We need a pneumatic two-jaw parallel gripper for robots that load lathes. The customer is a rental firm. Its units go from cell to cell, get knocked, run in coolant mist and chips, and often have one jaw hit something first. It has to pick up oily steel rings by the bore, because the chuck needs the outside. Rings weigh up to 5 kg, are 15 mm thick and have bores of 76 to 80 mm and outsides of 120 mm or more, with a burr or small chamfer at the edge. Chuck jaws stand 20 mm proud of the near face, and there's only 10 mm free behind the ring. The robot may come in 2 mm off centre, yet the ring must end up centred within 0.5 mm. If a ring slips while the air is on, it mustn't leave the gripper. Renters will also fit their own fingers, so give each jaw at least 10 mm of travel, at about 60 mm/s.

It bolts to a 130 x 50 mm pad: four 1/4-20 screws on 112 x 38 mm, and two 6.35 mm dowels 112 mm apart, 9.5 mm off the centre line. Keep it under 175 mm from pad to tip, 70 mm wide, 200 mm long with fittings (loose leads aside) and 4 kg. Air is 5.5 bar, 7 at most, from the cell's valve, through two hoses with 7/16-20 SAE J514 flare ends that arrive at one end of the pad. The controller wants "open" and "closed" signals, 24 V DC PNP, on 8 mm three-pin snap plugs.

We'll make 400 a year. Aim for a million cycles between seal changes, which the rental depot does with hand tools and a small press. We're an ordinary machine builder: sheet metal, machining, grinding, gear cutting, welding and printing in reach, plus foundries, moulders, forges, heat treaters and platers who know us.

## Design

## What the ring asks for

At rest, 5 kg is 49 N. Two oily faces at a friction of 0.1 need 49 / (2 × 0.1) = 245 N each. Fast moves need more, so the fingers also need a positive catch behind the ring.

The harder case is a blocked jaw. Whatever keeps the jaws in step then brings the second jaw's thrust to the first. At 7 bar this sizes the pins, teeth and guides.

## Where the force comes from

| Choice | Taken | Alternative | Why it loses |
|---|---|---|---|
| Drive | two 38.1 mm pistons in one bore, one per jaw | one such piston for both jaws | 313 N a jaw leaves 178 to 213 N at the ring; a larger one fits, but half its thrust crosses the synchroniser at every grip |
| Keeping step | two racks and a pinion | rocker with two links | links and rocker lie in layers, so each gets half the 6 mm height, with four link joints to wear |
| Jaw guide | greased T-slot | ball carriages | chips and knocks damage raceways; the slide pays in friction |
| Body | milled bar | extruded profile | 53 m a year, and every working face still needs cutting |

Each piston gives 0.55 N/mm² × 1,140 mm² = 627 N, or 798 N at 7 bar. Air between the pistons spreads the jaws to grip; air at the outer ends closes them. Both faces have equal area.

The thrust acts 30 mm below the guide and the ring 73 mm above it. With the jaw bearing near its ends, 50 mm apart, the ring gets F = 627 − 2μ(627 × 30 + 73F) / 50. That is 427 N at μ = 0.10 and 358 N at 0.15, before seal drag.

Each piston is 50 mm long. Two of them, two 12.7 mm strokes and two 4 mm cap spigots give the 133.4 mm body. The pistons stop on the spigots when open and on each other when closed, so the racks are never the stop.

## Getting thrust out of a sealed bore

An 11 mm pin crosses each piston, passes through a slot in the bore and is pressed 13 mm into its jaw. Its lower end passes through a second slot into a rack.

With one jaw blocked at 7 bar, its pin carries 798 N from its piston, 25.9 mm below the jaw. About 0.75 of the other thrust, 599 N, arrives 54.8 mm below. Together that is 53.5 N m, or 409 MPa in the 11.01 mm shank, so the pin is case-hardened steel. The press fit carries this bending; the screw above only retains the pin. Tolerances leave the fit 0.014 mm tight to 0.005 mm loose before the jaw is plated, so its seat must be masked and pins matched to jaws.

The slots open the middle of each piston to atmosphere, so it has a seal near each end. The seals sit 21.9 mm from the pin; the slots reach 18.5 mm and the relief round them 20.1 mm. The wear bands do cross the slots. The bore is therefore scooped 0.55 mm deep there, with 14° ramps, so that bands in use and seals during assembly miss the edges.

## Keeping the ring central

Module 1.25 and 18 teeth give a pitch radius of 11.25 mm. The even tooth count lets both racks be the same piece. Walls in the body guide the racks.

A blocked jaw puts up to 798 N on a tooth: 798 / (6 × 1.25 × 0.31) = 343 MPa at the root, so racks and pinion are case hardened. Both racks push the pinion the same way, up to 1.6 kN. Its 8 mm pivot is therefore held at both ends, in body and cover.

Backlash and pin play allow the jaws' common centre about 0.1 mm of movement in all.

Across the jaws only the fingers' curved faces centre the ring. In an 80 mm bore a friction of 0.1 could hold it (40 − 34) × 0.1 = 0.6 mm off on faces of 34 mm radius. They have 37 mm, still under the smallest bore's 38 mm, which leaves (40 − 37) × 0.1 = 0.3 mm. At 0.15 it is 0.45 mm, so each face must be relieved in the middle, to bear on two lines.

## Guide and fingers

The jaw's 52.6 mm length nearly fills the space when closed, leaving 2.8 mm between jaws. The blocked case, with the load at the tip, puts about 180 N m on the guide. The jaw is ground steel and the slot hard anodised, with 0.05 mm play after coating.

Closed, the fingertips span 68.8 mm, so they enter a 76 mm bore with 3.6 mm to spare each side. Open, the gripping faces span 88.1 mm. A ledge seats the ring. A lip 17.5 mm beyond it stands 3.1 mm proud and catches a slipping ring. A burr at either edge of the ring would bear on a plain face, so the face is cut back 0.5 mm at both. That leaves 8 mm to grip, at the middle of the ring's thickness. The tip ends 22.5 mm beyond the ledge, 7.5 mm behind the ring.

The ledge stands 27.6 mm above the screw heads, which clears the chuck jaws; in use its corners reach a radius of about 53 mm at most, inside the smallest ring's 60 mm. It stops 0.7 mm short of the outer screw's head, so that screw goes in from above. The 16 × 32 mm post sees 57 MPa with 1,397 N at the lip. Two screws and two dowels make fingers exchangeable.

## How each piece is made

| Piece | Material | Process | What that asks of the shape |
|---|---|---|---|
| Body | 6061-T6 | milled, hard anodised, bore honed | slot, bore and switch groove run right through |
| Caps | 6061-T6 | milled, anodised | straight drillings, open ends plugged |
| Bottom cover | S235 | laser cut, drilled, faced, nickel plated | flat blank |
| Jaws | 42CrMo4 | milled, toughened to 34 HRC, ground, plated | relief for the wheel |
| Fingers | 42CrMo4 | milled, tip induction hardened | open profile |
| Pistons | 6061-T6 | turned, cross drilled | all grooves in one chucking |
| Drive pins | 16MnCr5 | turned, case hardened, ground | plain steps |
| Racks | 16MnCr5 | milled, teeth cut, case hardened, ground | teeth cut from the eye |
| Pinion | 16MnCr5 | turned, hobbed, case hardened, ground | plain bore and faces |

Bought: O-rings, filled PTFE bands, magnets, dowels, screws, plugs, flare elbows, switches and their clamps.

## Air and signals

Both elbows sit under one cap, 29 mm apart. One turns past the other, since 22.6 mm of reach plus a 5.6 mm radius is 28.2 mm. Closing air runs through the body to the far cap; opening air rises between the pistons.

At 60 mm/s the two pistons take 137 cm³/s, or 19 m/s through the 3 mm riser, so throttles at the cell's valve must set the speed.

Two Hall switches sit in a dovetail groove beside the bore, with 1.55 mm of wall between. Magnets in the pistons work them. Their leads arch 1.6 mm above the finger screw heads, and the tie round them about 0.5 mm, clear of the closing feet.

## Assembly and seal changes

1. Fit the pivot and riser plug, then the pistons with their seals, and the jaws.
2. Press in the drive pins and fit their screws.
3. With both jaws open, lay in the racks and pinion and close the cover.
4. Slide in the switch clamps, then fit caps, elbows, fingers and switches.

For seals, remove fingers, caps, cover and gears, and undo the pin screws. A long #8-32 screw run into each pin lets the press push it out downward; jaws and pistons then slide out endwise. The tightest pin needs about 8 kN, or 900 MPa in that screw, so a stouter thread and hole must be worked out.

## Check against the brief

| Target | Result | Verdict |
|---|---|---|
| 5 kg oily ring | 358 to 427 N against 245 N, before seal drag | to be tested |
| Bores 76 to 80 mm, 2 mm off centre | 3.6 mm entry room a side | met |
| Burr or small chamfer | face undercut 0.5 mm at both edges of the ring | met for burrs up to 0.5 mm; ask the buyer for the largest |
| 20 mm chuck jaws, 10 mm behind | 27.6 mm clear, 7.5 mm used | met |
| Centred within 0.5 mm | along the jaws 0.1 mm gear play, across them up to 0.3 mm at a friction of 0.1, 0.45 mm at 0.15; jaw tilt and finger location add to both | not shown; to be tested with relieved faces |
| Slipped ring stays, air on | lip 3.1 mm proud | met |
| 10 mm travel a jaw | 12.7 mm | met |
| 60 mm/s | 19 m/s in the riser; buyer to confirm throttles | to be tested |
| One jaw hits first, 7 bar | pin 409 MPa, teeth 343 MPa | to be tested for fatigue |
| Knocks, coolant mist, chips | no wiper, uncoated fingers, knock load unknown | open: add wipers, plate fingers, work out knocks |
| 175 × 70 × 200 mm | 155.7 × 59.6 × 177 mm | met |
| 4 kg | about 3 kg from the volumes, 3.4 kg allowed | to be tested |
| Pad, hoses, signals | as specified, but dowel holes only to the general ±0.3 mm over 112 mm | met, except the dowel holes, which need a fit and position |
| A million cycles | seals, teeth and slot | to be tested |
| Depot seal change | hand tools and press, but up to 900 MPa in the pushing screw | open until that is stouter |
| 400 a year | no dedicated moulds or dies | met |

These weak spots stay open. The T-slot has no wiper, so chips can get in and regular greasing matters; the jaws' ends need wipers. Guide friction takes 32 to 43% of the thrust, so the grip must be measured. The gripper has no clip for the switch leads, which must be tied to the robot's arm; the body needs one.

This too must be cured before release:

- Holding the ring when the air fails is missed. There is no spring or check valve, so losing air loses the grip and drops the ring. A pilot-operated check valve, released by the closing air, must go in at the opening port, within the 200 mm and with a bleed for seal changes; the model doesn't have it. The valve's size and place and the closing air's way to it have to be worked out, and its holding time must be tested.

design.py (build123d, millimetres) builds the pieces and their assembly, and ends with product, the parts list, where each made piece names the folder of its shop programs. Its other words: bodies: what moves as one, the first standing still; joins: how the copies of a body hold; joints: a tree, each at 0 in the pose drawn; flexible: thin and springy; stops: copies that meet at the end of a range; loops: pins that close a linkage; couples: gears, screws, belts and cables; cables: drawn only; order: each copy with the way it comes from, and how far; show: about six seconds of the product at work; stands: false if it is held, hung or bolted down; mounted: what a wall, door or bench holds; in_place: wound, tied or threaded where it sits; carries: the load of its use; yearly: how many are made in a year; spec: the ratings, loads, sizes and flows of such a product; drives: what moves each axis; tools: tool points with their payload; tolerances: datums, sizes and fits that matter, by piece. Part 1 of 2:

FILE: design.py
"""Pneumatic parallel gripper, 1.5 inch bore: two pistons in one bore drive two T-slot jaws, kept in step by two racks and a pinion."""
import math
from collections import namedtuple

from build123d import *


# Threads: major diameter, pitch, tap drill
Thread = namedtuple("Thread", "d pitch core")
UNC_8 = Thread(4.17, 0.794, 3.45)  # #8-32
UNF_10 = Thread(4.83, 0.794, 4.05)  # #10-32
UNC_1_4 = Thread(6.35, 1.27, 5.1)  # 1/4-20
UNC_5_16 = Thread(7.94, 1.411, 6.55)  # 5/16-18
NPT_1_8 = Thread(9.94, 0.941, 8.7)  # 1/8-27 NPT, ASME B1.20.1, 10.24 at the face; its 1:16 taper is drawn at its size halfway down the hole
UNF_7_16 = Thread(11.1, 1.27, 9.8)  # 7/16-20, SAE J514 flare end
M2 = Thread(2, 0.4, 1.6)
DRILL_POINT = 140
LEAD_IN = 0.4
REAM_STOCK, REAM_RUN_OUT = 0.2, 0.6

WAYS = (-1, 1)  # jaw A at the ported end, jaw B at the far end

# Body; heights are measured from its bottom face
BODY_L, BODY_W, BODY_H = 133.4, 50.8, 79.4
STROKE = 12.7  # of each jaw
BORE_D, BORE_Z, BORE_LEAD = 38.1, 38.1, 0.9
SLOT_Z, SLOT_W, SLOT_H, NECK_W, LIP_CHAMFER = 64, 32, 8.2, 19, 0.5  # T-slot
GUIDE_PLAY = 0.08  # of jaws and racks; 0.05 once the body is anodised
GROOVE_Z, GROOVE_W, GROOVE_DEPTH, GROOVE_ANGLE = 39.5, 10.4, 4.8, 76  # dovetail for the switches
GROOVE_FLARE = 1 / math.tan(math.radians(GROOVE_ANGLE))
GROOVE_FLOOR_W = GROOVE_W + 2 * GROOVE_DEPTH * GROOVE_FLARE
MOUNT_HOLES = [(x, y) for x in (-56, 56) for y in (-19, 19)]  # 1/4-20 to the robot's adapter
MOUNT_THREAD, MOUNT_DRILLED = 10, 12.2
MOUNT_DOWELS = [(x, 9.5) for x, y in MOUNT_HOLES if y > 0]  # off centre, so that it mounts one way
MOUNT_DOWEL_D, MOUNT_DOWEL_DEPTH = 6.35, 8

# Air ways
PORT_Y, PORT_THREAD, PORT_DRILLED = 14.5, 8, 9.8  # 1/8 NPT, so far apart that one elbow turns past the other; front closes, rear opens
CROSS_Z = 24
CROSS_DEPTH, PLUG_THREAD, PLUG_DRILLED = 27.5, 8, 14
PASSAGE_D, FEED_D, FEED_DEPTH, CHAMBER_FEED_D, RISER_D = 6, 5, 9.5, 3.5, 3  # the long passages are as wide as their drill needs
CLOSE_WAY, OPEN_WAY = (-PORT_Y, 18.4), (18.5, 22)  # y, z of the lengthwise passages
OPEN_WAY_DEPTH, OPEN_PORT_DRILLED = BODY_L / 2 + RISER_D / 2 + 0.5, OPEN_WAY[1] + FEED_D / 2 + 0.5
RISER_Y, RISER_THREAD, RISER_DRILLED, RISER_TOP = 16, 6.2, 11, 31  # drilled from the roof of the gear cavity
PASSAGE_RING, PASSAGE_SEAT_D, PASSAGE_SEAT_DEPTH = (7, 1), 9, 0.75

# End caps
CAP_T, CAP_H = 14, 63.5
CAP_SCREWS = [(-19.5, 57.2), (19.5, 57.2), (0, 7.5)]  # y, z
CAP_HOLE_D, CAP_SINK_D, CAP_SINK_DEPTH = 5.3, 9.8, 5.6
CAP_THREAD, CAP_DRILLED = 12.5, 15
SPIGOT_D, SPIGOT_L, SPIGOT_LEAD = BORE_D - 0.1, 4, 0.5
CAP_RING, CAP_GROOVE_D, CAP_GROOVE_W, CAP_GROOVE_AT = (35.5, 1.5), 35.8, 2, 2

# Pistons
PISTON_L = BODY_L / 2 - SPIGOT_L - STROKE
PISTON_D, PISTON_LEAD, BOSS_D, BOSS_H = BORE_D - 0.4, 0.3, 16, 0.4
SEAL_RING, SEAL_GROOVE_D, SEAL_GROOVE_W, SEAL_AT = (33.5, 2.5), 33.8, 3.2, 21.9
BAND_GROOVE_D, BAND_GROOVE_W, BAND_AT, BAND_T, BAND_W = 35, 5.8, 15.5, 1.5, 5.6
MAGNET_D, MAGNET_T, MAGNET_SEAT_D, MAGNET_FLOOR = 6, 3, 6.1, 15.4  # a magnet on each side, so that the piston works any way round
PIN_HOLE_D, PIN_HOLE_LAND, PIN_HOLE_RELIEF_D = 11.1, 8, 12  # only a short land bears, so that the bending pin doesn't tilt the piston
PIN_CLOSED = PISTON_L / 2  # from the middle of the body to a drive pin
PIN_OPEN = PIN_CLOSED + STROKE

# Bottom cover
RECESS_L, RECESS_Z, COVER_L, COVER_SUNK = 91, 6, 90.4, 0.3  # the cover lies above the face of the mounting pads, so that they alone bear
COVER_T = RECESS_Z - COVER_SUNK
COVER_SCREWS = [(way * x, way * 20.3) for way in WAYS for x in (24, 40)]  # beside the racks
COVER_HOLE_D, COVER_SINK_D, COVER_SINK_DEPTH, COVER_THREAD, COVER_DRILLED = 4.8, 7.6, 2.4, 7.7, 9.2  # wide, so that the pivot alone places the cover

# Racks and pinion
MODULE, PINION_TEETH, PRESSURE_ANGLE, BACKLASH, TOOTH_ROOT_R = 1.25, 18, 20, 0.06, 0.4  # an even number of teeth makes both racks alike
PITCH_R, TOOTH_PITCH, DEDENDUM = MODULE * PINION_TEETH / 2, math.pi * MODULE, 1.25 * MODULE
GEAR_T, GEAR_FLOAT = 6, 0.4
GEAR_Z, CAVITY_Z = RECESS_Z + GEAR_FLOAT / 2, RECESS_Z + GEAR_T + GEAR_FLOAT
LANE_OUTER, LANE_INNER, LANE_END, LANE_TIP, CAVITY_R = 21, 7.5, 45.3, 18, 3.5  # the walls that guide a rack's back and its eye, and where they end
RACK_REAR, RACK_EYE, RACK_TIP, RACK_R = -6.9, 10, 41.6, 3  # from its drive pin
RACK_BACK, RACK_INNER = LANE_OUTER - GUIDE_PLAY / 2, GUIDE_PLAY / 2 - LANE_INNER
RACK_GAPS = [PIN_OPEN - k * TOOTH_PITCH for k in range(-1, 6)]  # with the jaws open, a tooth of the pinion stands square in a gap
EYE_D, EYE_LEAD = 8, 1
PIVOT_D, PIVOT_L, PIVOT_DEPTH, PIVOT_SEAT_D, PIVOT_SLIP_D, PIVOT_SOCKET = 8, 14, 4.2, 7.97, 8.03, 3.7  # shut in between two blind holes

# Jaws
JAW_L, JAW_H, JAW_W, JAW_FLANGE_Z, JAW_FOOT_W, JAW_CHAMFER = 52.6, 21.7, 38, 16, 31.5, 0.8
RELIEF_H, RELIEF_DEPTH = 1, 0.3  # where the grinding wheel runs out
JAW_NECK_W, JAW_FOOT_H = NECK_W - GUIDE_PLAY, SLOT_H - GUIDE_PLAY
JAW_X, JAW_Z = (BODY_L - JAW_L) / 2, SLOT_Z + GUIDE_PLAY / 2
JAW_SCREW_PITCH, JAW_THREAD, JAW_DRILLED = 41.3, 12.5, 15.5
DOWEL_PITCH, DOWEL_D, DOWEL_L, DOWEL_DEPTH, DOWEL_SEAT_D, DOWEL_SLIP_D = 20.6, 4.76, 12.7, 6.5, 4.74, 4.8  # 3/16 dowels
PIN_SEAT_X, PIN_SEAT_D, PIN_SEAT_DEPTH = PIN_OPEN - JAW_X, 11, 13
PIN_SCREW_HOLE_D, PIN_SCREW_SINK_D, PIN_SCREW_SINK_DEPTH = 4.5, 7.4, 4.5  # under the finger
SHOULDER_LEAD, SHOULDER_ANGLE = 0.7, 30  # the foot's ends ride up on the grease under the lips
GREASE_D, GREASE_REACH, GREASE_DEPTH = 32, 4.5, 0.5  # pockets over and under the middle of the foot, where it carries least

# Drive pins
PIN_PRESS, PIN_PLAY = 0.01, 0.02  # a dowel's fit in the jaw, so that the pin doesn't rock on its screw, and a slip fit in the rack
PIN_D, PIN_TIP_D = PIN_SEAT_D + PIN_PRESS, EYE_D - PIN_PLAY
PIN_L, PIN_TIP_L, PIN_ROOT_R, PIN_THREAD, PIN_DRILLED = 70.5, 6.2, 0.4, 6.6, 8.2
PIN_Z = JAW_Z + PIN_SEAT_DEPTH - PIN_L
PIN_SLOT_W, PIN_SLOT_X = 11.6, (PIN_OPEN + PIN_CLOSED) / 2

# The bore is scooped out round each pin slot, deeper than a free seal stands proud, so that no seal or band meets the slot's edge
SCOOP_D, SCOOP_DEPTH, SCOOP_ANGLE, SCOOP_PAST = 32, 0.55, 14, 1.6  # its ramps run out so far past the slot
SCOOP_SLOPE, SCOOP_OFF = math.tan(math.radians(SCOOP_ANGLE)), (BORE_D - SCOOP_D) / 2 + SCOOP_DEPTH
SCOOP_FLAT = STROKE + PIN_SLOT_W + 2 * (SCOOP_PAST - SCOOP_DEPTH / SCOOP_SLOPE)

# Fingers; x is measured outward from the middle of the jaw
FINGER_W, FINGER_H, FINGER_Z = 32, 70, JAW_Z + JAW_H
FOOT_T, HEEL_X, HEEL_CROWN, TOE_X = 12, -26.5, 2.7, 29.5
POST_BACK, POST_FRONT, POST_ROOT_R = -11.5, 4.5, 0.5
LEDGE_X, LEDGE_Z, LEDGE_T, LEDGE_CHAMFER = 14, 41.5, 6, 1
FACE_R, LIP_CROWN, LIP_H = 37, 6.7, 5  # the face stays under the smallest bore's 38; both arcs spring from x = 0 at the sides
FACE_CROWN = FACE_R - math.sqrt(FACE_R**2 - (FINGER_W / 2) ** 2)
WORK_T, UNDERCUT_H, UNDERCUT_DEPTH = 15, 3.5, 0.5  # clears both edges of the work
TIP_CHAMFER, LEDGE_EDGE = 0.8, 0.6
FINGER_HOLE_D, FINGER_DOWEL_DEPTH = 8.3, 8

# Screws: thread, length, head diameter, head height, key
Screw = namedtuple("Screw", "thread length head_d head_h key")
FINGER_SCREW = Screw(UNC_5_16, 22.2, 11.9, 7.9, 6.35)
CAP_SCREW = Screw(UNF_10, 19.05, 7.9, 4.8, 3.97)
COVER_SCREW = Screw(UNC_8, 9.53, 6.86, 2.16, 1.98)
PIN_SCREW = Screw(UNC_8, 9.53, 6.86, 4.17, 3.57)
SIDE_PLUG = Screw(NPT_1_8, 6.35, 0, 0, 4.76)
RISER_PLUG = Screw(UNF_10, 4.76, 0, 0, 2.38)
CLAMP_SCREW = Screw(M2, 3, 4, 1.6, 0)
PLUG_SUNK = 0.2

# Elbows: flare end to SAE J514 for 1/4 tube; the 1/8 NPT leg is 24.4 long, where the standard elbow's is 19.8
ELBOW_DROP, ELBOW_REACH, ELBOW_ENGAGED, ELBOW_D, ELBOW_BORE = 18, 22.6, 6.4, 11.1, 4.4
ELBOW_SHOULDER, ELBOW_NECK_D, ELBOW_THREAD_AT, ELBOW_TURNS = 8.2, 9.4, 10.2, 5
ELBOW_PIPE_D, ELBOW_PIPE_AT, ELBOW_PIPE_L, ELBOW_PAD = 10.3, 3.2, 9, 8
FLARE_D, FLARE_TIP_D, FLARE_ANGLE = 9, 5, 37

# Switches: origin on the groove's floor under the clamp screw, x toward the lamp
SWITCH_AT = (-13.8, 25)
SWITCH_TAIL, SWITCH_SHOULDER, SWITCH_NOSE, SWITCH_H, SWITCH_W = -8, 5.2, 18.5, 7.4, 7.6
SWITCH_BASE_W, SWITCH_SEAT_W, SWITCH_SEAT_H = 9.6, 6, 6  # it drops in through the groove's mouth and its tail slides under the clamp
LAMP_X, LAMP_D = 16.7, 2.2
OUTLET_FROM, OUTLET_ANGLE, OUTLET_L, OUTLET_D = (14, 0, 5.6), 40, 9.5, 4.6
CLAMP_L, CLAMP_T, CLAMP_R, CLAMP_H, CLAMP_FOOT = 10, 1.2, 1.2, 7.6, 0.8
COLLAR_D, COLLAR_H = 3.2, 0.8  # drawn out of the clamp, for a thread one diameter long
LEAD_D = 2.8
PLUG_PROFILE = [(0, 0), (3.6, 0), (4.3, 0.8), (4.3, 2.6), (3.4, 4), (3.7, 11), (4.7, 12), (4.7, 19.5), (4.1, 20), (4.1, 24.3), (3.6, 25)]  # radius, length
PLUG_MOUTH_D, PLUG_MOUTH_DEPTH, PLUG_PIN_D, PLUG_PIN_CIRCLE = 6.2, 6.5, 1, 3.4  # IEC 61076-2-104
LABEL_L, LABEL_H, LABEL_T, LABEL_Z = 51, 20.5, 0.15, 37.5
TAG_L, TAG_FLAG, TAG_T, SLEEVE_L = 11.5, 15, 0.3, 12
TIE_W, TIE_T, TIE_HEAD = 2.5, 1, (5, 4.7, 3.6)

LIFT = ELBOW_DROP + ELBOW_D / 2  # the elbows are its lowest points
UP, DOWN = (Align.CENTER, Align.CENTER, Align.MIN), (Align.CENTER, Align.CENTER, Align.MAX)


def facing(point, normal):
    """A place on a face, z out of the metal."""
    return Plane(origin=point, z_dir=normal).location


def point_length(d, angle=DRILL_POINT):
    return d / 2 / math.tan(math.radians(angle / 2))


def flat_hole(d, depth):
    Cylinder(d / 2, depth, align=DOWN, mode=Mode.SUBTRACT)


def drilled_hole(d, depth):
    flat_hole(d, depth)
    with Locations((0, 0, -depth)):
        Cone(0, d / 2, point_length(d), align=DOWN, mode=Mode.SUBTRACT)


def mouth(d, size=LEAD_IN, angle=90):
    Cone(d / 2, d / 2 + size * math.tan(math.radians(angle / 2)), size, align=DOWN, mode=Mode.SUBTRACT)


def tapped_hole(thread, depth, drilled):
    drilled_hole(thread.core, drilled)
    flat_hole(thread.d, depth)


def reamed_hole(d, depth):
    flat_hole(d - REAM_STOCK, depth + REAM_RUN_OUT)
    flat_hole(d, depth)
    mouth(d)


def both_sides(half):
    """A profile that is symmetric about its second axis."""
    return half + [(-u, v) for u, v in reversed(half)]


def cavity_outline():
    half = [(-LANE_END, -LANE_INNER), (-LANE_TIP, -LANE_INNER), (-LANE_TIP, -LANE_OUTER), (LANE_END, -LANE_OUTER)]
    with BuildSketch() as outline:
        Polygon(*half, *[(-x, -y) for x, y in half], align=None)
        fillet(outline.vertices(), CAVITY_R)
    return outline.sketch


def make_body():
    end, side = BODY_L / 2, BODY_W / 2
    with BuildPart() as body:
        Box(BODY_L, BODY_W, BODY_H, align=UP)
        with BuildSketch(Plane.YZ):  # T-slot, bore, closing passage and switch groove run right through
            lip, neck = SLOT_Z + SLOT_H, NECK_W / 2
            Polygon(*both_sides([(SLOT_W / 2, SLOT_Z), (SLOT_W / 2, lip), (neck + LIP_CHAMFER, lip), (neck, lip + LIP_CHAMFER), (neck, BODY_H)]), align=None)
            with Locations((0, BORE_Z)):
                Circle(BORE_D / 2)
            with Locations(CLOSE_WAY):
                Circle(PASSAGE_D / 2)
            floor = -side + GROOVE_DEPTH
            Polygon((-side, GROOVE_Z - GROOVE_W / 2), (floor, GROOVE_Z - GROOVE_FLOOR_W / 2), (floor, GROOVE_Z + GROOVE_FLOOR_W / 2), (-side, GROOVE_Z + GROOVE_W / 2), align=None)
        extrude(amount=end, both=True, mode=Mode.SUBTRACT)
        Box(RECESS_L, BODY_W, RECESS_Z, align=UP, mode=Mode.SUBTRACT)
        extrude(cavity_outline(), amount=CAVITY_Z, dir=(0, 0, 1), mode=Mode.SUBTRACT)
        with BuildSketch():  # slots for the drive pins
            with GridLocations(2 * PIN_SLOT_X, 0, 2, 1):
                SlotCenterToCenter(STROKE, PIN_SLOT_W)
        extrude(amount=SLOT_Z, mode=Mode.SUBTRACT)
        for way in WAYS:
            for up in (-1, 1):
                middle, flat, r = (way * PIN_SLOT_X, 0, BORE_Z + up * SCOOP_OFF), SCOOP_FLAT / 2, SCOOP_D / 2
                with BuildSketch(Plane(middle, (1, 0, 0), (0, 0, 1))):
                    Polygon(*both_sides([(flat + 1 / SCOOP_SLOPE, 0), (flat + 1 / SCOOP_SLOPE, r - 1), (flat, r)]), align=None)
                revolve(axis=Axis(middle, (1, 0, 0)), mode=Mode.SUBTRACT)
            with Locations(facing((way * end, 0, BORE_Z), (way, 0, 0))):
                mouth(BORE_D, BORE_LEAD, 60)
            with Locations(*[facing((way * end, y, z), (way, 0, 0)) for y, z in CAP_SCREWS]):
                tapped_hole(UNF_10, CAP_THREAD, CAP_DRILLED)
        with Locations(facing((-end, *OPEN_WAY), (-1, 0, 0))):
            drilled_hole(PASSAGE_D, OPEN_WAY_DEPTH)
        under = (0, 0, -1)
        with Locations(facing((0, RISER_Y, CAVITY_Z), under)):  # riser to the room between the pistons
            tapped_hole(UNF_10, RISER_THREAD, RISER_DRILLED)
            drilled_hole(RISER_D, RISER_TOP - CAVITY_Z)
        with Locations(facing((0, 0, CAVITY_Z), under)):
            reamed_hole(PIVOT_SEAT_D, PIVOT_DEPTH)
        with Locations(*[facing((x, y, RECESS_Z), under) for x, y in COVER_SCREWS]):
            tapped_hole(UNC_8, COVER_THREAD, COVER_DRILLED)
        with Locations(*[facing((x, y, 0), under) for x, y in MOUNT_HOLES]):
            tapped_hole(UNC_1_4, MOUNT_THREAD, MOUNT_DRILLED)
        with Locations(*[facing((x, y, 0), under) for x, y in MOUNT_DOWELS]):
            reamed_hole(MOUNT_DOWEL_D, MOUNT_DOWEL_DEPTH)
    return body.part


def cap_ways(ported):
    """Where a cap meets the body's passages."""
    return [CLOSE_WAY, OPEN_WAY] if ported else [CLOSE_WAY]


def end_cap(out, ported):
    """The joint face lies on x = 0; out is the way along x in which the cap stands off the body."""
    inward, middle = (-out, 0, 0), out * CAP_T / 2
    with BuildPart() as cap:
        with Locations((middle, 0, 0)):
            Box(CAP_T, BODY_W, CAP_H, align=UP)
        with BuildSketch(Plane.XY.offset(BORE_Z)):  # spigot with its seal groove
            near, far = CAP_GROOVE_AT - CAP_GROOVE_W / 2, CAP_GROOVE_AT + CAP_GROOVE_W / 2
            r, root = SPIGOT_D / 2, CAP_GROOVE_D / 2
            profile = [(0, 0), (0, r), (near, r), (near, root), (far, root), (far, r), (SPIGOT_L - SPIGOT_LEAD, r), (SPIGOT_L, r - SPIGOT_LEAD), (SPIGOT_L, 0)]
            Polygon(*[(-out * along, radius) for along, radius in profile], align=None)
        revolve(axis=Axis((0, 0, BORE_Z), (1, 0, 0)))
        with Locations(*[facing((out * CAP_T, y, z), (out, 0, 0)) for y, z in CAP_SCREWS]):
            flat_hole(CAP_HOLE_D, CAP_T)
            flat_hole(CAP_SINK_D, CAP_SINK_DEPTH)
        with Locations(facing((middle, -BODY_W / 2, CROSS_Z), (0, -1, 0))):  # cross drilling and its plug
            tapped_hole(NPT_1_8, PLUG_THREAD, PLUG_DRILLED)
            drilled_hole(FEED_D, CROSS_DEPTH)
            mouth(NPT_1_8.d)
        with Locations(facing((-out * SPIGOT_L, 0, CROSS_Z), inward)):  # into the end chamber
            drilled_hole(CHAMBER_FEED_D, SPIGOT_L + CAP_T / 2)
        with Locations(*[facing((0, y, z), inward) for y, z in cap_ways(ported)]):
            drilled_hole(FEED_D, FEED_DEPTH)
            flat_hole(PASSAGE_SEAT_D, PASSAGE_SEAT_DEPTH)
        if ported:
            with Locations(facing((middle, -PORT_Y, 0), (0, 0, -1))):  # closing port, into its feed and the cross drilling
                tapped_hole(NPT_1_8, PORT_THREAD, PORT_DRILLED)
                drilled_hole(FEED_D, CROSS_Z)
                mouth(NPT_1_8.d)
            with Locations(facing((middle, PORT_Y, 0), (0, 0, -1))):  # opening port, into its feed
                tapped_hole(NPT_1_8, PORT_THREAD, OPEN_PORT_DRILLED)
                mouth(NPT_1_8.d)
    return cap.part


def make_ported_cap():
    return end_cap(-1, ported=True)


def make_far_cap():
    return end_cap(1, ported=False)


def make_bottom_cover():
    with BuildPart() as cover:
        Box(COVER_L, BODY_W, COVER_T, align=UP)
        with Locations(*[facing((x, y, 0), (0, 0, -1)) for x, y in COVER_SCREWS]):
            flat_hole(COVER_HOLE_D, COVER_T)
            flat_hole(COVER_SINK_D, COVER_SINK_DEPTH)
        with Locations((0, 0, COVER_T)):  # carries the pivot's lower end, and keeps it in
            reamed_hole(PIVOT_SLIP_D, PIVOT_SOCKET)
    return cover.part


def make_jaw():
    with BuildPart() as jaw:
        with BuildSketch(Plane.YZ):
            foot, neck, flange = JAW_FOOT_W / 2, JAW_NECK_W / 2, JAW_W / 2
            relief = [(neck - RELIEF_DEPTH, JAW_FOOT_H), (neck - RELIEF_DEPTH, JAW_FOOT_H + RELIEF_H), (neck, JAW_FOOT_H + RELIEF_H)]
            Polygon(*both_sides([(foot, 0), (foot, JAW_FOOT_H), *relief, (neck, JAW_FLANGE_Z), (flange, JAW_FLANGE_Z), (flange, JAW_H)]), align=None)
        extrude(amount=JAW_L / 2, both=True)
        chamfer(jaw.edges().group_by(Axis.Z)[-1], JAW_CHAMFER)
        chamfer(jaw.edges().group_by(Axis.Z)[0], LEAD_IN)
        for way in WAYS:
            with BuildSketch(Plane.XZ.offset(way * (neck - RELIEF_DEPTH))):  # lead-ins at both ends of a shoulder
                drop = SHOULDER_LEAD * math.tan(math.radians(SHOULDER_ANGLE))
                Polygon((JAW_L / 2, JAW_FOOT_H), (JAW_L / 2 - SHOULDER_LEAD, JAW_FOOT_H), (JAW_L / 2, JAW_FOOT_H - drop), align=None)
                mirror(about=Plane.YZ)
            extrude(amount=foot, dir=(0, -way, 0), mode=Mode.SUBTRACT)
        with Locations(*[(0, way * (foot - GREASE_REACH + GREASE_D / 2), z) for way in WAYS for z in (GREASE_DEPTH, JAW_FOOT_H)]):
            flat_hole(GREASE_D, GREASE_DEPTH)
        with Locations((0, 0, JAW_H)):
            with GridLocations(JAW_SCREW_PITCH, 0, 2, 1):
                tapped_hole(UNC_5_16, JAW_THREAD, JAW_DRILLED)
            with GridLocations(DOWEL_PITCH, 0, 2, 1):
                flat_hole(DOWEL_SEAT_D, DOWEL_DEPTH)
                mouth(DOWEL_SEAT_D)
        with Locations(facing((PIN_SEAT_X, 0, 0), (0, 0, -1))):
            flat_hole(PIN_SEAT_D, PIN_SEAT_DEPTH)
            flat_hole(PIN_SCREW_HOLE_D, JAW_H)
            mouth(PIN_SEAT_D)
        with Locations((PIN_SEAT_X, 0, JAW_H)):
            flat_hole(PIN_SCREW_SINK_D, PIN_SCREW_SINK_DEPTH)
    return jaw.part


def crowned(straight, edge, crown):
    """A finger's plan between a straight end and an arc."""
    half = FINGER_W / 2
    with BuildSketch() as plan:
        with BuildLine():
            Polyline((edge, half), (straight, half), (straight, -half), (edge, -half))
            ThreePointArc((edge, -half), (crown, 0), (edge, half))
        make_face()
    return plan.sketch


def make_finger():
    with BuildPart() as finger:
        extrude(crowned(TOE_X, HEEL_X + HEEL_CROWN, HEEL_X), amount=FOOT_T, dir=(0, 0, 1))
        with BuildSketch(Plane.XZ):  # post and ledge
            top = LEDGE_Z + LEDGE_T
            Polygon((POST_BACK, FOOT_T), (POST_FRONT, FOOT_T), (POST_FRONT, LEDGE_Z), (LEDGE_X, LEDGE_Z), (LEDGE_X, top), (POST_BACK, top), align=None)
        extrude(amount=FINGER_W / 2, both=True)
        roots = finger.edges().filter_by(Axis.Y).filter_by_position(Axis.X, POST_BACK - 0.1, POST_FRONT + 0.1).filter_by_position(Axis.Z, FOOT_T - 0.1, LEDGE_Z + 0.1)
        fillet(roots, POST_ROOT_R)
        chamfer(finger.edges().filter_by(Axis.Z).filter_by_position(Axis.X, LEDGE_X - 0.1, LEDGE_X + 0.1), LEDGE_CHAMFER)
        chamfer(finger.edges().filter_by(Axis.Y).group_by(Axis.Z)[-1].sort_by(Axis.X)[-1], LEDGE_EDGE)
        extrude(Pos(Z=top) * crowned(POST_BACK, -UNDERCUT_DEPTH, FACE_CROWN - UNDERCUT_DEPTH), amount=UNDERCUT_H, dir=(0, 0, 1))
        extrude(Pos(Z=top + UNDERCUT_H) * crowned(POST_BACK, 0, FACE_CROWN), amount=WORK_T - 2 * UNDERCUT_H, dir=(0, 0, 1))
        far = top + WORK_T - UNDERCUT_H  # from here the face is cut back up to the lip
        extrude(Pos(Z=far) * crowned(POST_BACK, -UNDERCUT_DEPTH, FACE_CROWN - UNDERCUT_DEPTH), amount=FINGER_H - LIP_H - far, dir=(0, 0, 1))
        extrude(Pos(Z=FINGER_H - LIP_H) * crowned(POST_BACK, 0, LIP_CROWN), amount=LIP_H, dir=(0, 0, 1))
        chamfer(finger.edges().group_by(Axis.Z)[-1], TIP_CHAMFER)
        under = (0, 0, -1)
        with Locations(*[facing((way * JAW_SCREW_PITCH / 2, 0, 0), under) for way in (-1, 1)]):
            flat_hole(FINGER_HOLE_D, FOOT_T)
        with Locations(facing((DOWEL_PITCH / 2, 0, 0), under)):
            flat_hole(DOWEL_SLIP_D, FOOT_T)
            mouth(DOWEL_SLIP_D)
        with Locations(facing((-DOWEL_PITCH / 2, 0, 0), under)):  # blind under the post
            reamed_hole(DOWEL_SLIP_D, FINGER_DOWEL_DEPTH)
    return finger.part


def make_piston():
    end, r = PISTON_L / 2, PISTON_D / 2
    with BuildPart() as piston:
        with BuildSketch(Plane.XZ):
            half = [(0, end), (BOSS_D / 2, end), (BOSS_D / 2 + BOSS_H, end - BOSS_H), (r - PISTON_LEAD, end - BOSS_H), (r, end - BOSS_H - PISTON_LEAD)]
            Polygon(*[(x, -z) for x, z in half], *reversed(half), align=None)
            for along, root, width in ((SEAL_AT, SEAL_GROOVE_D, SEAL_GROOVE_W), (BAND_AT, BAND_GROOVE_D, BAND_GROOVE_W)):
                with Locations((root / 2, -along), (root / 2, along)):
                    Rectangle(r, width, align=(Align.MIN, Align.CENTER), mode=Mode.SUBTRACT)
        revolve(axis=Axis.Z)
        with Locations(facing((r, 0, 0), (1, 0, 0))):
            flat_hole(PIN_HOLE_D, PISTON_D)
        with Locations(*[facing((way * r, 0, 0), (way, 0, 0)) for way in WAYS]):
            drilled_hole(PIN_HOLE_RELIEF_D, r - PIN_HOLE_LAND / 2)
        with Locations(*[facing((0, way * r, 0), (0, way, 0)) for way in WAYS]):
            flat_hole(MAGNET_SEAT_D, r - MAGNET_FLOOR)
    return piston.part


def make_drive_pin():
    with BuildPart() as pin:
        Cylinder(PIN_TIP_D / 2, PIN_TIP_L, align=UP)
        with Locations((0, 0, PIN_TIP_L)):
            Cylinder(PIN_D / 2, PIN_L - PIN_TIP_L, align=UP)
        rims = pin.edges().filter_by(GeomType.CIRCLE).group_by(Axis.Z)
        fillet(rims[1].sort_by(SortBy.RADIUS)[0], PIN_ROOT_R)
        rims = pin.edges().filter_by(GeomType.CIRCLE).group_by(Axis.Z)
        chamfer(rims[0] + rims[-1], LEAD_IN)
        with Locations((0, 0, PIN_L)):
            tapped_hole(UNC_8, PIN_THREAD, PIN_DRILLED)
    return pin.part


def rack_outline(stock=0):
    """Before its teeth are cut, with stock on its two guide faces; the origin is in the eye."""
    back, inner, tips = RACK_BACK + stock, RACK_INNER - stock, PITCH_R - MODULE
    with BuildSketch() as outline:
        Polygon((RACK_REAR, inner), (RACK_EYE, inner), (RACK_EYE, tips), (RACK_TIP, tips), (RACK_TIP, back), (RACK_REAR, back), align=None)
        fillet([v for v in outline.vertices() if v.X < RACK_TIP - 1 or v.Y > tips + 1], RACK_R)
    return outline.sketch


def make_rack():
    slope, half = math.tan(math.radians(PRESSURE_ANGLE)), TOOTH_PITCH / 4 + BACKLASH / 4
    with BuildSketch() as gap:
        Polygon(*both_sides([(half + DEDENDUM * slope, -DEDENDUM), (half - DEDENDUM * slope, DEDENDUM)]), align=None)
        fillet(gap.vertices().group_by(Axis.Y)[-1], TOOTH_ROOT_R)
    with BuildPart() as rack:
        extrude(rack_outline(), amount=GEAR_T, dir=(0, 0, 1))
        with BuildSketch():
            with Locations(*[(x, PITCH_R) for x in RACK_GAPS]):
                add(gap.sketch)
            Circle(EYE_D / 2)
        extrude(amount=GEAR_T, mode=Mode.SUBTRACT)
        with Locations(facing((0, 0, GEAR_T), (0, 0, 1)), facing((0, 0, 0), (0, 0, -1))):
            mouth(EYE_D, EYE_LEAD, 60)
    return rack.part


def pinion_gap():
    """The room between two involute flanks, about +x."""
    pressure = math.radians(PRESSURE_ANGLE)
    base, root, past = PITCH_R * math.cos(pressure), PITCH_R - DEDENDUM, PITCH_R + DEDENDUM
    start = (TOOTH_PITCH / 4 + BACKLASH / 4) / PITCH_R - (math.tan(pressure) - pressure)
    rolls = [k / 7 * math.sqrt((past / base) ** 2 - 1) for k in range(8)]
    side = [(root, start)] + [(base * math.hypot(1, roll), start + roll - math.atan(roll)) for roll in rolls]
    left, right = ([(r * math.cos(a), way * r * math.sin(a)) for r, a in side] for way in WAYS)
    with BuildSketch() as gap:
        with BuildLine():
            Polyline(left[1], left[0], right[0], right[1])
            Spline(*right[1:])
            Line(right[-1], left[-1])
            Spline(*left[1:])
        make_face()
        fillet(gap.vertices().group_by(Axis.X)[0], TOOTH_ROOT_R)
    return gap.sketch


def make_pinion():
    gap = pinion_gap()
    with BuildPart() as pinion:
        with BuildSketch():
            Circle(PITCH_R + MODULE)
            with PolarLocations(0, PINION_TEETH):
                add(gap, mode=Mode.SUBTRACT)
            Circle(PIVOT_SLIP_D / 2, mode=Mode.SUBTRACT)
        extrude(amount=GEAR_T)
        with Locations(facing((0, 0, GEAR_T), (0, 0, 1)), facing((0, 0, 0), (0, 0, -1))):
            mouth(PIVOT_SLIP_D)
    return pinion.part


def flank(height):
    """Half the width of the dovetail, and of its flanks drawn on, at a height above its floor."""
    return GROOVE_FLOOR_W / 2 - height * GROOVE_FLARE


def make_switch_clamp():
    """A channel whose legs lie on the dovetail's flanks: its screw presses the switch in and so draws the legs out against them."""
    slope = math.radians(GROOVE_ANGLE)
    foot = (flank(CLAMP_FOOT), CLAMP_FOOT)
    inner_foot = (foot[0] - CLAMP_T * math.sin(slope), foot[1] - CLAMP_T * math.cos(slope))
    inner_top = (flank(CLAMP_H) - CLAMP_T * math.tan(slope / 2), CLAMP_H - CLAMP_T)
    with BuildPart() as clamp:
        with BuildSketch(Plane.YZ) as section:
            Polygon(*both_sides([inner_top, inner_foot, foot, (flank(CLAMP_H), CLAMP_H)]), align=None)
            fillet(section.vertices().filter_by_position(Axis.Y, inner_top[1] - 0.01, inner_top[1] + 0.01), CLAMP_R)
            fillet(section.vertices().filter_by_position(Axis.Y, CLAMP_H - 0.01, CLAMP_H + 0.01), CLAMP_R + CLAMP_T)
        extrude(amount=CLAMP_L / 2, both=True)
        with Locations((0, 0, CLAMP_H + COLLAR_H)):
            Cylinder(COLLAR_D / 2, COLLAR_H, align=DOWN)
            flat_hole(M2.d, CLAMP_T + COLLAR_H)
    return clamp.part


# Bought parts

OUTLET_WAY = Vector(-1, 0, 0).rotate(Axis.Y, OUTLET_ANGLE)


def make_switch():
    base = SWITCH_BASE_W / 2
    with BuildPart() as switch:
        with BuildSketch(Plane.YZ.offset(SWITCH_SHOULDER)):
            Polygon(*both_sides([(base, 0), (base, GROOVE_DEPTH), (SWITCH_W / 2, SWITCH_H)]), align=None)
        extrude(amount=SWITCH_NOSE - SWITCH_SHOULDER)
        with BuildSketch(Plane.YZ.offset(SWITCH_TAIL)):  # tail for the clamp
            Polygon(*both_sides([(base, 0), (SWITCH_SEAT_W / 2, SWITCH_SEAT_H)]), align=None)
        extrude(amount=SWITCH_SHOULDER - SWITCH_TAIL)
        with Locations(facing(OUTLET_FROM, OUTLET_WAY)):
            Cylinder(OUTLET_D / 2, OUTLET_L, align=UP)
        with Locations((LAMP_X, 0, SWITCH_H)):
            Cone(LAMP_D / 2, LAMP_D / 3, 0.6, align=UP)
    return switch.part


def make_switch_plug():
    length = PLUG_PROFILE[-1][1]
    with BuildPart() as plug:
        with BuildSketch(Plane.XZ):
            Polygon(*PLUG_PROFILE, (0, length), align=None)
        revolve(axis=Axis.Z)
        with Locations((0, 0, length)):
            flat_hole(PLUG_MOUTH_D, PLUG_MOUTH_DEPTH)
        with Locations((0, 0, length - PLUG_MOUTH_DEPTH)):
            with PolarLocations(PLUG_PIN_CIRCLE / 2, 3, angular_range=270):
                Cylinder(PLUG_PIN_D / 2, PLUG_MOUTH_DEPTH - 1, align=UP)
    return plug.part


def make_elbow():
    """Origin in the mouth of the port; the flare end points to -x."""
    r, pitch = ELBOW_D / 2, UNF_7_16.pitch
    with BuildPart() as elbow:
        with BuildSketch(Plane.XZ):  # pipe end, with the turns that stay outside the port
            pipe, engaged, forged = ELBOW_PIPE_D / 2, NPT_1_8.d / 2, r - 0.15
            turns = [(radius, -ELBOW_PIPE_AT - (k + part) * NPT_1_8.pitch) for k in range(ELBOW_TURNS) for part, radius in ((0, pipe), (0.4, pipe - 0.4), (0.8, pipe))]
            Polygon((0, ELBOW_ENGAGED), (0, -ELBOW_DROP), (forged, -ELBOW_DROP), (forged, -ELBOW_PIPE_L - 0.6), (pipe, -ELBOW_PIPE_L), *reversed(turns), (engaged, 0), (engaged, ELBOW_ENGAGED), align=None)
        revolve(axis=Axis.Z)
        with BuildSketch(Plane.XZ):  # spanner pads
            with Locations((-1, 1 - ELBOW_DROP)):
                RectangleRounded(ELBOW_PAD, ELBOW_PAD, 3)
        extrude(amount=r + 0.2, both=True)
        with BuildSketch(Plane.XY.offset(-ELBOW_DROP)):
            cone = (FLARE_D - FLARE_TIP_D) / 2 / math.tan(math.radians(FLARE_ANGLE))
            crests = [(-ELBOW_THREAD_AT - (k + part) * pitch, radius) for k in range(ELBOW_TURNS) for part, radius in ((0, UNF_7_16.core / 2), (0.4, r), (0.6, r))]
            run_out = -ELBOW_THREAD_AT - (ELBOW_TURNS + 0.3) * pitch
            with BuildLine():
                CenterArc((0, 0), r, 0, 90)
                Polyline((0, r), (-ELBOW_SHOULDER + 0.6, r), (-ELBOW_SHOULDER, ELBOW_NECK_D / 2), (-ELBOW_THREAD_AT + 0.2, ELBOW_NECK_D / 2), *crests,
                         (run_out, FLARE_D / 2), (-ELBOW_REACH + cone, FLARE_D / 2), (-ELBOW_REACH, FLARE_TIP_D / 2), (-ELBOW_REACH, 0), (r, 0))
            make_face()
        revolve(axis=Axis((0, 0, -ELBOW_DROP), (1, 0, 0)))
        with Locations((0, 0, ELBOW_ENGAGED)):
            drilled_hole(ELBOW_BORE + 0.4, ELBOW_ENGAGED + ELBOW_DROP + 1)
        with Locations(facing((-ELBOW_REACH, 0, -ELBOW_DROP), (-1, 0, 0))):
            flat_hole(ELBOW_BORE, ELBOW_REACH)
    return elbow.part


def socket_screw(screw):
    """Origin on the face that bears, or on top of a plug; the shank points to -z."""
    with BuildPart() as part:
        Cylinder(screw.thread.d / 2, screw.length, align=DOWN)
        chamfer(part.edges().sort_by(Axis.Z)[0], screw.thread.pitch / 2)
        if screw.head_d:
            Cylinder(screw.head_d / 2, screw.head_h, align=UP)
            chamfer(part.edges().sort_by(Axis.Z)[-1], screw.head_h / 10)
        with BuildSketch(Plane.XY.offset(screw.head_h)):
            RegularPolygon(screw.key / 2, 6, major_radius=False)
        extrude(amount=-0.7 * screw.key, mode=Mode.SUBTRACT)
    return part.part


def make_finger_screw():
    return socket_screw(FINGER_SCREW)


def make_cap_screw():
    return socket_screw(CAP_SCREW)


def make_cover_screw():
    return socket_screw(COVER_SCREW)


def make_pin_screw():
    return socket_screw(PIN_SCREW)


def make_side_plug():
    return socket_screw(SIDE_PLUG)


def make_riser_plug():
    return socket_screw(RISER_PLUG)


def make_clamp_screw():
    with BuildPart() as screw:
        Cylinder(M2.d / 2, CLAMP_SCREW.length, align=DOWN)
        Cylinder(CLAMP_SCREW.head_d / 2, CLAMP_SCREW.head_h, align=UP)
        fillet(screw.edges().sort_by(Axis.Z)[-1], 0.6 * CLAMP_SCREW.head_h)
        with BuildSketch(Plane.XY.offset(CLAMP_SCREW.head_h)):
            Rectangle(M2.d, 0.5)
            Rectangle(0.5, M2.d)
        extrude(amount=-1, mode=Mode.SUBTRACT)
    return screw.part


def dowel(d, length):
    with BuildPart() as pin:
        Cylinder(d / 2, length, align=UP)
        chamfer(pin.edges().filter_by(GeomType.CIRCLE), LEAD_IN)
    return pin.part


def make_pivot_pin():
    return dowel(PIVOT_D, PIVOT_L)


def make_finger_dowel():
    return dowel(DOWEL_D, DOWEL_L)


def o_ring(bore, cord):
    with BuildPart() as ring:
        Torus((bore + cord) / 2, cord / 2)
    return ring.part


def make_piston_seal():
    return o_ring(*SEAL_RING)


def make_cap_seal():
    return o_ring(*CAP_RING)


def make_passage_seal():
    return o_ring(*PASSAGE_RING)


def make_wear_band():
    with BuildPart() as band:
        Cylinder(BAND_GROOVE_D / 2 + BAND_T, BAND_W)
        Hole(BAND_GROOVE_D / 2)
        with Locations((0, BAND_GROOVE_D / 2, 0)):  # split, to open over the piston
            Box(1.5, 4 * BAND_T, BAND_W, mode=Mode.SUBTRACT)
    return band.part


def make_magnet():
    with BuildPart() as magnet:
        Cylinder(MAGNET_D / 2, MAGNET_T, align=UP)
        chamfer(magnet.edges().filter_by(GeomType.CIRCLE), 0.15)
    return magnet.part


def make_label():
    with BuildPart() as label:
        with BuildSketch():
            RectangleRounded(LABEL_L, LABEL_H, 1)
        extrude(amount=LABEL_T)
    return label.part


def wrapped_tag(length, flag):
    with BuildPart() as tag:
        with BuildSketch():
            Circle(LEAD_D / 2 + TAG_T + 0.05)
            Rectangle(flag, TAG_T, align=(Align.MIN, Align.CENTER))
            Circle(LEAD_D / 2 + 0.05, mode=Mode.SUBTRACT)
        extrude(amount=length)
    return tag.part


def make_flag_tag():
    return wrapped_tag(TAG_L, TAG_FLAG)


def make_sleeve_tag():
    return wrapped_tag(SLEEVE_L, LEAD_D)


def make_cable_tie():
    """Drawn shut round two leads that lie side by side along y."""
    with BuildPart() as tie:
        with BuildSketch(Plane.XZ):
            SlotCenterToCenter(LEAD_D + 0.2, LEAD_D + 0.1 + 2 * TIE_T)
            SlotCenterToCenter(LEAD_D + 0.2, LEAD_D + 0.1, mode=Mode.SUBTRACT)
        extrude(amount=TIE_W / 2, both=True)
        with Locations((0, 0, LEAD_D / 2 + TIE_T / 2)):
            Box(*TIE_HEAD, align=UP)
        fillet(tie.edges().group_by(Axis.Z)[-1], 0.8)
    return tie.part


# Places

def at(x, y, z):
    """A point of the body, in the product's frame."""
    return [x, y, z + LIFT]


END = BODY_L / 2
JAW_PLACES = [Location(at(way * JAW_X, 0, JAW_Z), (0, 0, 90 - 90 * way)) for way in WAYS]
FINGER_PLACES = [place * Pos(Z=JAW_H) for place in JAW_PLACES]
RACK_PLACES = [Location(at(way * PIN_OPEN, 0, GEAR_Z), (0, 0, 90 + 90 * way)) for way in WAYS]
PISTON_PLACES = [Location(at(way * PIN_OPEN, 0, BORE_Z), (0, 90, 0)) for way in WAYS]
SWITCH_PLACES = [Plane(at(x, GROOVE_DEPTH - BODY_W / 2, GROOVE_Z), (way, 0, 0), (0, -1, 0)).location for x, way in zip(SWITCH_AT, WAYS)]
OUTLETS = [place * facing(Vector(OUTLET_FROM) + OUTLET_WAY * OUTLET_L, OUTLET_WAY) for place in SWITCH_PLACES]
PLUG_PLACES = [facing(at(37.5, 44, 4.5), (1, 0, -0.1)), facing(at(90, 31, 24), (0.45, -0.88, -0.08))]
TIE_Z = FINGER_Z + FOOT_T + FINGER_SCREW.head_h + 3  # the leads arch over the screw heads, so that the closing fingers can't pinch them
TAG_FROM, TAG_WAY = Vector(at(-14.3, -27.8, 59)), Vector(0, 0, 1)
SLEEVE_FROM, SLEEVE_WAY = Vector(at(1.5, -23.5, 88)), Vector(0, 0.6, 0.8)


def along(place):
    return place.position, place.z_axis.direction


def lead(*route):
    """Points of a lead; where no direction is given, it points from the one before to the one after."""
    spots = [Vector(p[0]) if len(p) == 2 else Vector(at(*p)) for p in route]
    ways = [Vector(p[1]) if len(p) == 2 else (spots[k + 1] - spots[k]).normalized() + (spots[k] - spots[k - 1]).normalized() for k, p in enumerate(route)]
    return {"d": LEAD_D, "finish": "#38383a plastic", "through": [["frame", list(p), list(w.normalized())] for p, w in zip(spots, ways)]}


def male(screw, **more):
    return [{"male": True, "d": screw.thread.d, "pitch": screw.thread.pitch, "from": [0, 0, 0], "to": [0, 0, -screw.length], **more}]


def copies(name, *numbers):
    return [f"{name}-{n}" for n in numbers]


def side_copies(n, singles, pairs):
    return [f"{name}-{n}" for name in singles] + [c for name in pairs for c in copies(name, 2 * n - 1, 2 * n)]


def jaw_body(n):
    return side_copies(n, ("Jaw", "Finger", "Drive pin", "Pin screw"), ("Finger screw", "Finger dowel"))


def piston_body(n):
    return side_copies(n, ("Piston",), ("Magnet", "Piston seal", "Wear band"))


def put(names, way, travel):
    return {"put": names, "from": list(way), "travel": travel}


def greased(step, where):
    return {**step, "grease": f"{GREASE}: {where}"}


def piston_steps(n):
    first, second, out = 2 * n - 1, 2 * n, WAYS[n - 1]
    return [{"group": f"piston {n}", "steps": [
                {"put": [f"Piston-{n}"]}, put([f"Magnet-{first}"], (0, -1, 0), 10), put([f"Magnet-{second}"], (0, 1, 0), 10),  # north poles outward
                put([f"Wear band-{first}"], (-1, 0, 0), 20), put([f"Wear band-{second}"], (1, 0, 0), 20),
                put([f"Piston seal-{first}"], (-1, 0, 0), 10), put([f"Piston seal-{second}"], (1, 0, 0), 10)]},
            greased(put([f"@piston {n}"], (out, 0, 0), 65), "bore, seals and bands"),
            {"group": f"jaw {n}", "steps": [{"put": [f"Jaw-{n}"]}, put(copies("Finger dowel", first, second), (0, 0, 1), 12)]},
            greased(put([f"@jaw {n}"], (out, 0, 0), 60), "T-slot, and the jaw's four pockets full"),
            greased(put([f"Drive pin-{n}"], (0, 0, -1), 80), "shank and tip"),  # pressed home, with the jaw's top on an anvil between its dowels
            put([f"Pin screw-{n}"], (0, 0, 1), 20)]


def switch_steps(n):
    slide = WAYS[n - 1] * (CLAMP_L / 2 - SWITCH_TAIL + 1)
    return [{"put": [f"Switch-{n}"], "path": [[slide, 0, 0], [0, -12, 0]]}, put([f"Clamp screw-{n}"], (0, -1, 0), 8)]


def cap_steps(n, name, seals):
    out = WAYS[n - 1]
    return [{"group": f"cap {n}", "steps": [{"put": [name]}, put([f"Side plug-{n}"], (0, -1, 0), 12), put([f"Cap seal-{n}", *seals], (-out, 0, 0), 10)]},
            put([f"@cap {n}"], (out, 0, 0), 20),
            put(copies("Cap screw", 3 * n - 2, 3 * n - 1, 3 * n), (out, 0, 0), 30)]

GREASE = "NLGI 2 lithium grease with PTFE"  # renewed with the seals; between times the T-slot is greased from above, with the jaws open
BAR, MOST_BAR, GEAR_EFFICIENCY = 5.5, 7, 0.75
THRUST, MOST_THRUST = (round(bar / 10 * math.pi * BORE_D**2 / 4) for bar in (BAR, MOST_BAR))  # N on each piston
LIP_POINTS = [at(way * (JAW_X + LIP_CROWN), 0, FINGER_Z + FINGER_H - LIP_H / 2) for way in WAYS]
ELBOW_MOUTHS = [at(-END - CAP_T / 2 - ELBOW_REACH + 2, way * PORT_Y, -ELBOW_DROP) for way in WAYS]
PINION_TURN = math.degrees(STROKE / PITCH_R)

if __name__ == "__main__":
    jaw, finger, piston, drive_pin, clamp = make_jaw(), make_finger(), make_piston(), make_drive_pin(), make_switch_clamp()
    finger_screw, cap_screw, cover_screw, clamp_screw, side_plug = make_finger_screw(), make_cap_screw(), make_cover_screw(), make_clamp_screw(), make_side_plug()
    piston_seal, cap_seal, passage_seal, wear_band, magnet = make_piston_seal(), make_cap_seal(), make_passage_seal(), make_wear_band(), make_magnet()
    rack, pin_screw, finger_dowel, elbow, switch, switch_plug = make_rack(), make_pin_screw(), make_finger_dowel(), make_elbow(), make_switch(), make_switch_plug()
    assembly = Compound(children=[
        Location(at(0, 0, 0)) * make_body(),  # Body-1
        Location(at(-END, 0, 0)) * make_ported_cap(),  # Ported cap-1
        Location(at(END, 0, 0)) * make_far_cap(),  # Far cap-1
        Location(at(0, 0, COVER_SUNK)) * make_bottom_cover(),  # Bottom cover-1
        Location(at(0, 0, GEAR_Z)) * make_pinion(),  # Pinion-1
        *[place * rack for place in RACK_PLACES],  # Rack
        Location(at(0, 0, CAVITY_Z + PIVOT_DEPTH - PIVOT_L)) * make_pivot_pin(),  # Pivot pin-1
        *[place * jaw for place in JAW_PLACES],  # Jaw
        *[place * finger for place in FINGER_PLACES],  # Finger
        *[place * Pos(way * JAW_SCREW_PITCH / 2, 0, FOOT_T) * finger_screw for place in FINGER_PLACES for way in WAYS],  # Finger screw
        *[place * Pos(way * DOWEL_PITCH / 2, 0, -DOWEL_DEPTH) * finger_dowel for place in FINGER_PLACES for way in WAYS],  # Finger dowel
        *[Location(at(way * PIN_OPEN, 0, PIN_Z)) * drive_pin for way in WAYS],  # Drive pin
        *[place * Pos(PIN_SEAT_X, 0, -PIN_SCREW_SINK_DEPTH) * pin_screw for place in FINGER_PLACES],  # Pin screw
        *[place * piston for place in PISTON_PLACES],  # Piston
        *[place * Pos(Z=way * SEAL_AT) * piston_seal for place in PISTON_PLACES for way in WAYS],  # Piston seal
        *[place * Pos(Z=way * BAND_AT) * wear_band for place in PISTON_PLACES for way in WAYS],  # Wear band
        *[place * facing((0, way * MAGNET_FLOOR, 0), (0, way, 0)) * magnet for place in PISTON_PLACES for way in WAYS],  # Magnet
        *[facing(at(way * (END - CAP_GROOVE_AT), 0, BORE_Z), (1, 0, 0)) * cap_seal for way in WAYS],  # Cap seal
        *[facing(at(way * (END + PASSAGE_SEAT_DEPTH / 2), y, z), (1, 0, 0)) * passage_seal for way in WAYS for y, z in cap_ways(way < 0)],  # Passage seal
        *[facing(at(way * (END + CAP_T - CAP_SINK_DEPTH), y, z), (way, 0, 0)) * cap_screw for way in WAYS for y, z in CAP_SCREWS],  # Cap screw
        *[facing(at(way * (END + CAP_T / 2), PLUG_SUNK - BODY_W / 2, CROSS_Z), (0, -1, 0)) * side_plug for way in WAYS],  # Side plug
        facing(at(0, RISER_Y, CAVITY_Z + PLUG_SUNK), (0, 0, -1)) * make_riser_plug(),  # Riser plug-1
        *[facing(at(x, y, COVER_SUNK + COVER_SINK_DEPTH), (0, 0, -1)) * cover_screw for x, y in COVER_SCREWS],  # Cover screw
        *[Location(at(-END - CAP_T / 2, way * PORT_Y, 0)) * elbow for way in WAYS],  # Elbow
        *[place * switch for place in SWITCH_PLACES],  # Switch
        *[place * clamp for place in SWITCH_PLACES],  # Switch clamp
        *[place * Pos(Z=SWITCH_SEAT_H + CLAMP_SCREW.length) * clamp_screw for place in SWITCH_PLACES],  # Clamp screw
        *[place * switch_plug for place in PLUG_PLACES],  # Switch plug
        Plane(at(0, BODY_W / 2, LABEL_Z), (1, 0, 0), (0, 1, 0)).location * make_label(),  # Label-1
        Plane(TAG_FROM, (1, 0, 0), TAG_WAY).location * make_flag_tag(),  # Flag tag-1
        Plane(SLEEVE_FROM, SLEEVE_WAY.cross(Vector(-1, 0, 0)), SLEEVE_WAY).location * make_sleeve_tag(),  # Sleeve tag-1
        Location(at(0, 0, TIE_Z)) * make_cable_tie(),  # Cable tie-1
    ])

product = {
    "name": "Pneumatic parallel jaw gripper",
    "yearly": 400,
    "pieces": {
        "Body": {"folder": "body", "material": "aluminium 6061-T6", "finish": "#92938e hard anodised aluminium"},
        "Ported cap": {"folder": "ported_cap", "material": "aluminium 6061-T6", "finish": "#b0afa7 anodised aluminium"},
        "Far cap": {"folder": "far_cap", "material": "aluminium 6061-T6", "finish": "#b0afa7 anodised aluminium"},
        "Bottom cover": {"folder": "bottom_cover", "material": "mild steel S235", "finish": "nickel"},
        "Jaw": {"folder": "jaw", "material": "alloy steel 42CrMo4", "finish": "nickel"},
        "Finger": {"folder": "finger", "material": "alloy steel 42CrMo4", "finish": "#c2c0be steel"},
        "Piston": {"folder": "piston", "material": "aluminium 6061-T6", "finish": "aluminium"},
        "Drive pin": {"folder": "drive_pin", "material": "case-hardening steel 16MnCr5", "finish": "ground steel"},
        "Rack": {"folder": "rack", "material": "case-hardening steel 16MnCr5", "finish": "ground steel"},
        "Pinion": {"folder": "pinion", "material": "case-hardening steel 16MnCr5", "finish": "ground steel"},
        "Switch clamp": {"bought": "dovetail mounting clip for a cylinder sensor, tapped M2", "material": "stainless steel 304", "finish": "stainless steel", "grams": 2,
                         "threads": [{"male": False, "d": M2.d, "pitch": M2.pitch, "from": [0, 0, CLAMP_H + COLLAR_H], "to": [0, 0, CLAMP_H - CLAMP_T]}]},
        "Finger screw": {"bought": "socket cap screw 5/16-18 x 7/8 inch, ASME B18.3", "material": "alloy steel", "finish": "blackened steel", "grams": 13, "threads": male(FINGER_SCREW)},
        "Cap screw": {"bought": "socket cap screw #10-32 x 3/4 inch, ASME B18.3", "material": "alloy steel", "finish": "blackened steel", "grams": 4, "threads": male(CAP_SCREW)},
        "Cover screw": {"bought": "low head socket cap screw #8-32 x 3/8 inch, ASME B18.3, thread lock", "material": "alloy steel", "finish": "blackened steel", "grams": 1.4, "threads": male(COVER_SCREW)},
        "Pin screw": {"bought": "socket cap screw #8-32 x 3/8 inch, ASME B18.3, thread lock", "material": "alloy steel", "finish": "blackened steel", "grams": 1.8, "threads": male(PIN_SCREW)},
        "Clamp screw": {"bought": "ISO7045 M2x3, thread lock", "finish": "stainless steel"},
        "Side plug": {"bought": "flush taper pipe plug 1/8 NPT, hexagon socket, with sealant", "material": "alloy steel", "finish": "blackened steel", "grams": 3.5, "threads": male(SIDE_PLUG, taper="1:16")},
        "Riser plug": {"bought": "socket set screw #10-32 x 3/16 inch, sealed with thread lock", "material": "alloy steel", "finish": "blackened steel", "grams": 0.6, "threads": male(RISER_PLUG)},
        "Elbow": {"bought": "male elbow fitting, long 1/8 NPT leg to 7/16-20 SAE J514 flare, with sealant", "material": "steel", "finish": "zinc steel", "grams": 24,
                  "threads": [{"male": True, "d": NPT_1_8.d, "pitch": NPT_1_8.pitch, "taper": "1:16", "from": [0, 0, -3], "to": [0, 0, ELBOW_ENGAGED]}]},
        "Pivot pin": {"bought": "hardened dowel pin 8 m6 x 14, ISO 8734", "material": "hardened steel, 60 HRC", "finish": "ground steel", "grams": 5.5},
        "Finger dowel": {"bought": "hardened dowel pin 3/16 x 1/2 inch, ASME B18.8.2", "material": "hardened steel, 60 HRC", "finish": "ground steel", "grams": 1.8},
        "Piston seal": {"bought": "ORING 33.5x2.5", "material": "rubber NBR", "finish": "black rubber"},
        "Cap seal": {"bought": "ORING 35.5x1.5", "material": "rubber NBR", "finish": "black rubber"},
        "Passage seal": {"bought": "ORING 7x1", "material": "rubber NBR", "finish": "black rubber"},
        "Wear band": {"bought": "split piston guide ring 35 x 38 x 5.6, filled PTFE", "material": "PTFE", "finish": "#6b4a2f plastic", "grams": 2.5, "flexible": True},
        "Magnet": {"bought": "MAGNET 6x3"},
        "Switch": {"bought": "Hall effect cylinder position sensor for a dovetail groove, 24 V DC PNP 0.1 A, with lamp and lead", "material": "PA6-GF30", "finish": "#2c2c2e plastic", "grams": 6},
        "Switch plug": {"bought": "8 mm snap connector plug, 3 pins, 60 V 3 A, moulded on the sensor's lead", "material": "TPU", "finish": "#38383a plastic", "grams": 4},
        "Label": {"bought": "self-adhesive type label 51 x 20.5", "material": "PET", "finish": "white plastic", "grams": 0.2},
        "Flag tag": {"bought": "self-adhesive cable flag tag", "material": "PET", "finish": "#dedbd0 plastic", "grams": 0.1, "flexible": True},
        "Sleeve tag": {"bought": "self-adhesive wrap-round cable tag", "material": "PET", "finish": "#dedbd0 plastic", "grams": 0.1, "flexible": True},
        "Cable tie": {"bought": "miniature nylon cable tie round two leads", "material": "pa66", "finish": "natural white nylon", "grams": 0.3},
    },
    "bodies": {"frame": ["Body-1"], "jaw A": jaw_body(1), "jaw B": jaw_body(2), "piston A": piston_body(1), "piston B": piston_body(2),
               "rack A": ["Rack-1"], "rack B": ["Rack-2"], "pinion": ["Pinion-1"]},
    "joins": [["Pivot pin-1", "Body-1", "press"], ["Label-1", "Body-1", "glue"],
              *[[f"Switch clamp-{n}", "Body-1", "clamp"] for n in (1, 2)],
              *[[f"Magnet-{n}", f"Piston-{(n + 1) // 2}", "glue"] for n in (1, 2, 3, 4)],
              *[[f"Drive pin-{n}", f"Jaw-{n}", "press"] for n in (1, 2)],
              *[[f"Finger dowel-{n}", f"Jaw-{(n + 1) // 2}", "press"] for n in (1, 2, 3, 4)]],
    "joints": [
        {"name": "piston A", "type": "slide", "on": "frame", "moves": "piston A", "at": at(-PIN_OPEN, 0, BORE_Z), "axis": [1, 0, 0], "range": [0, STROKE]},
        {"name": "piston B", "type": "slide", "on": "frame", "moves": "piston B", "at": at(PIN_OPEN, 0, BORE_Z), "axis": [-1, 0, 0], "range": [0, STROKE]},
        {"name": "jaw A", "type": "slide", "on": "frame", "moves": "jaw A", "at": at(-JAW_X, 0, SLOT_Z + SLOT_H), "axis": [1, 0, 0], "range": [0, STROKE]},
        {"name": "jaw B", "type": "slide", "on": "frame", "moves": "jaw B", "at": at(JAW_X, 0, SLOT_Z + SLOT_H), "axis": [-1, 0, 0], "range": [0, STROKE]},
        {"name": "rack A", "type": "slide", "on": "frame", "moves": "rack A", "at": at(-PIN_OPEN, 0, GEAR_Z + GEAR_T / 2), "axis": [1, 0, 0], "range": [0, STROKE]},
        {"name": "rack B", "type": "slide", "on": "frame", "moves": "rack B", "at": at(PIN_OPEN, 0, GEAR_Z + GEAR_T / 2), "axis": [-1, 0, 0], "range": [0, STROKE]},
        {"name": "pinion", "type": "hinge", "on": "frame", "moves": "pinion", "at": at(0, 0, GEAR_Z + GEAR_T / 2), "axis": [0, 0, -1], "range": [0, PINION_TURN]},
    ],
    "loops": [{"between": [f"{part} {side}", f"jaw {side}"], "at": at(way * PIN_OPEN, 0, z), "axis": [0, 0, 1]}
              for side, way in zip("AB", WAYS) for part, z in (("piston", BORE_Z), ("rack", GEAR_Z + GEAR_T / 2))],
    "couples": [{"follows": "pinion", "drive": "rack A", "ratio": PINION_TURN / STROKE, "between": ["Pinion-1", "Rack-1"]},
                {"follows": "rack B", "drive": "pinion", "ratio": STROKE / PINION_TURN, "between": ["Rack-2", "Pinion-1"]}],
    "stops": [{"joint": "piston A", "at": 0, "between": ["Piston-1", "Ported cap-1"]}, {"joint": "piston B", "at": 0, "between": ["Piston-2", "Far cap-1"]},
              {"joint": "piston A", "at": STROKE, "between": ["Piston-1", "Piston-2"]}],
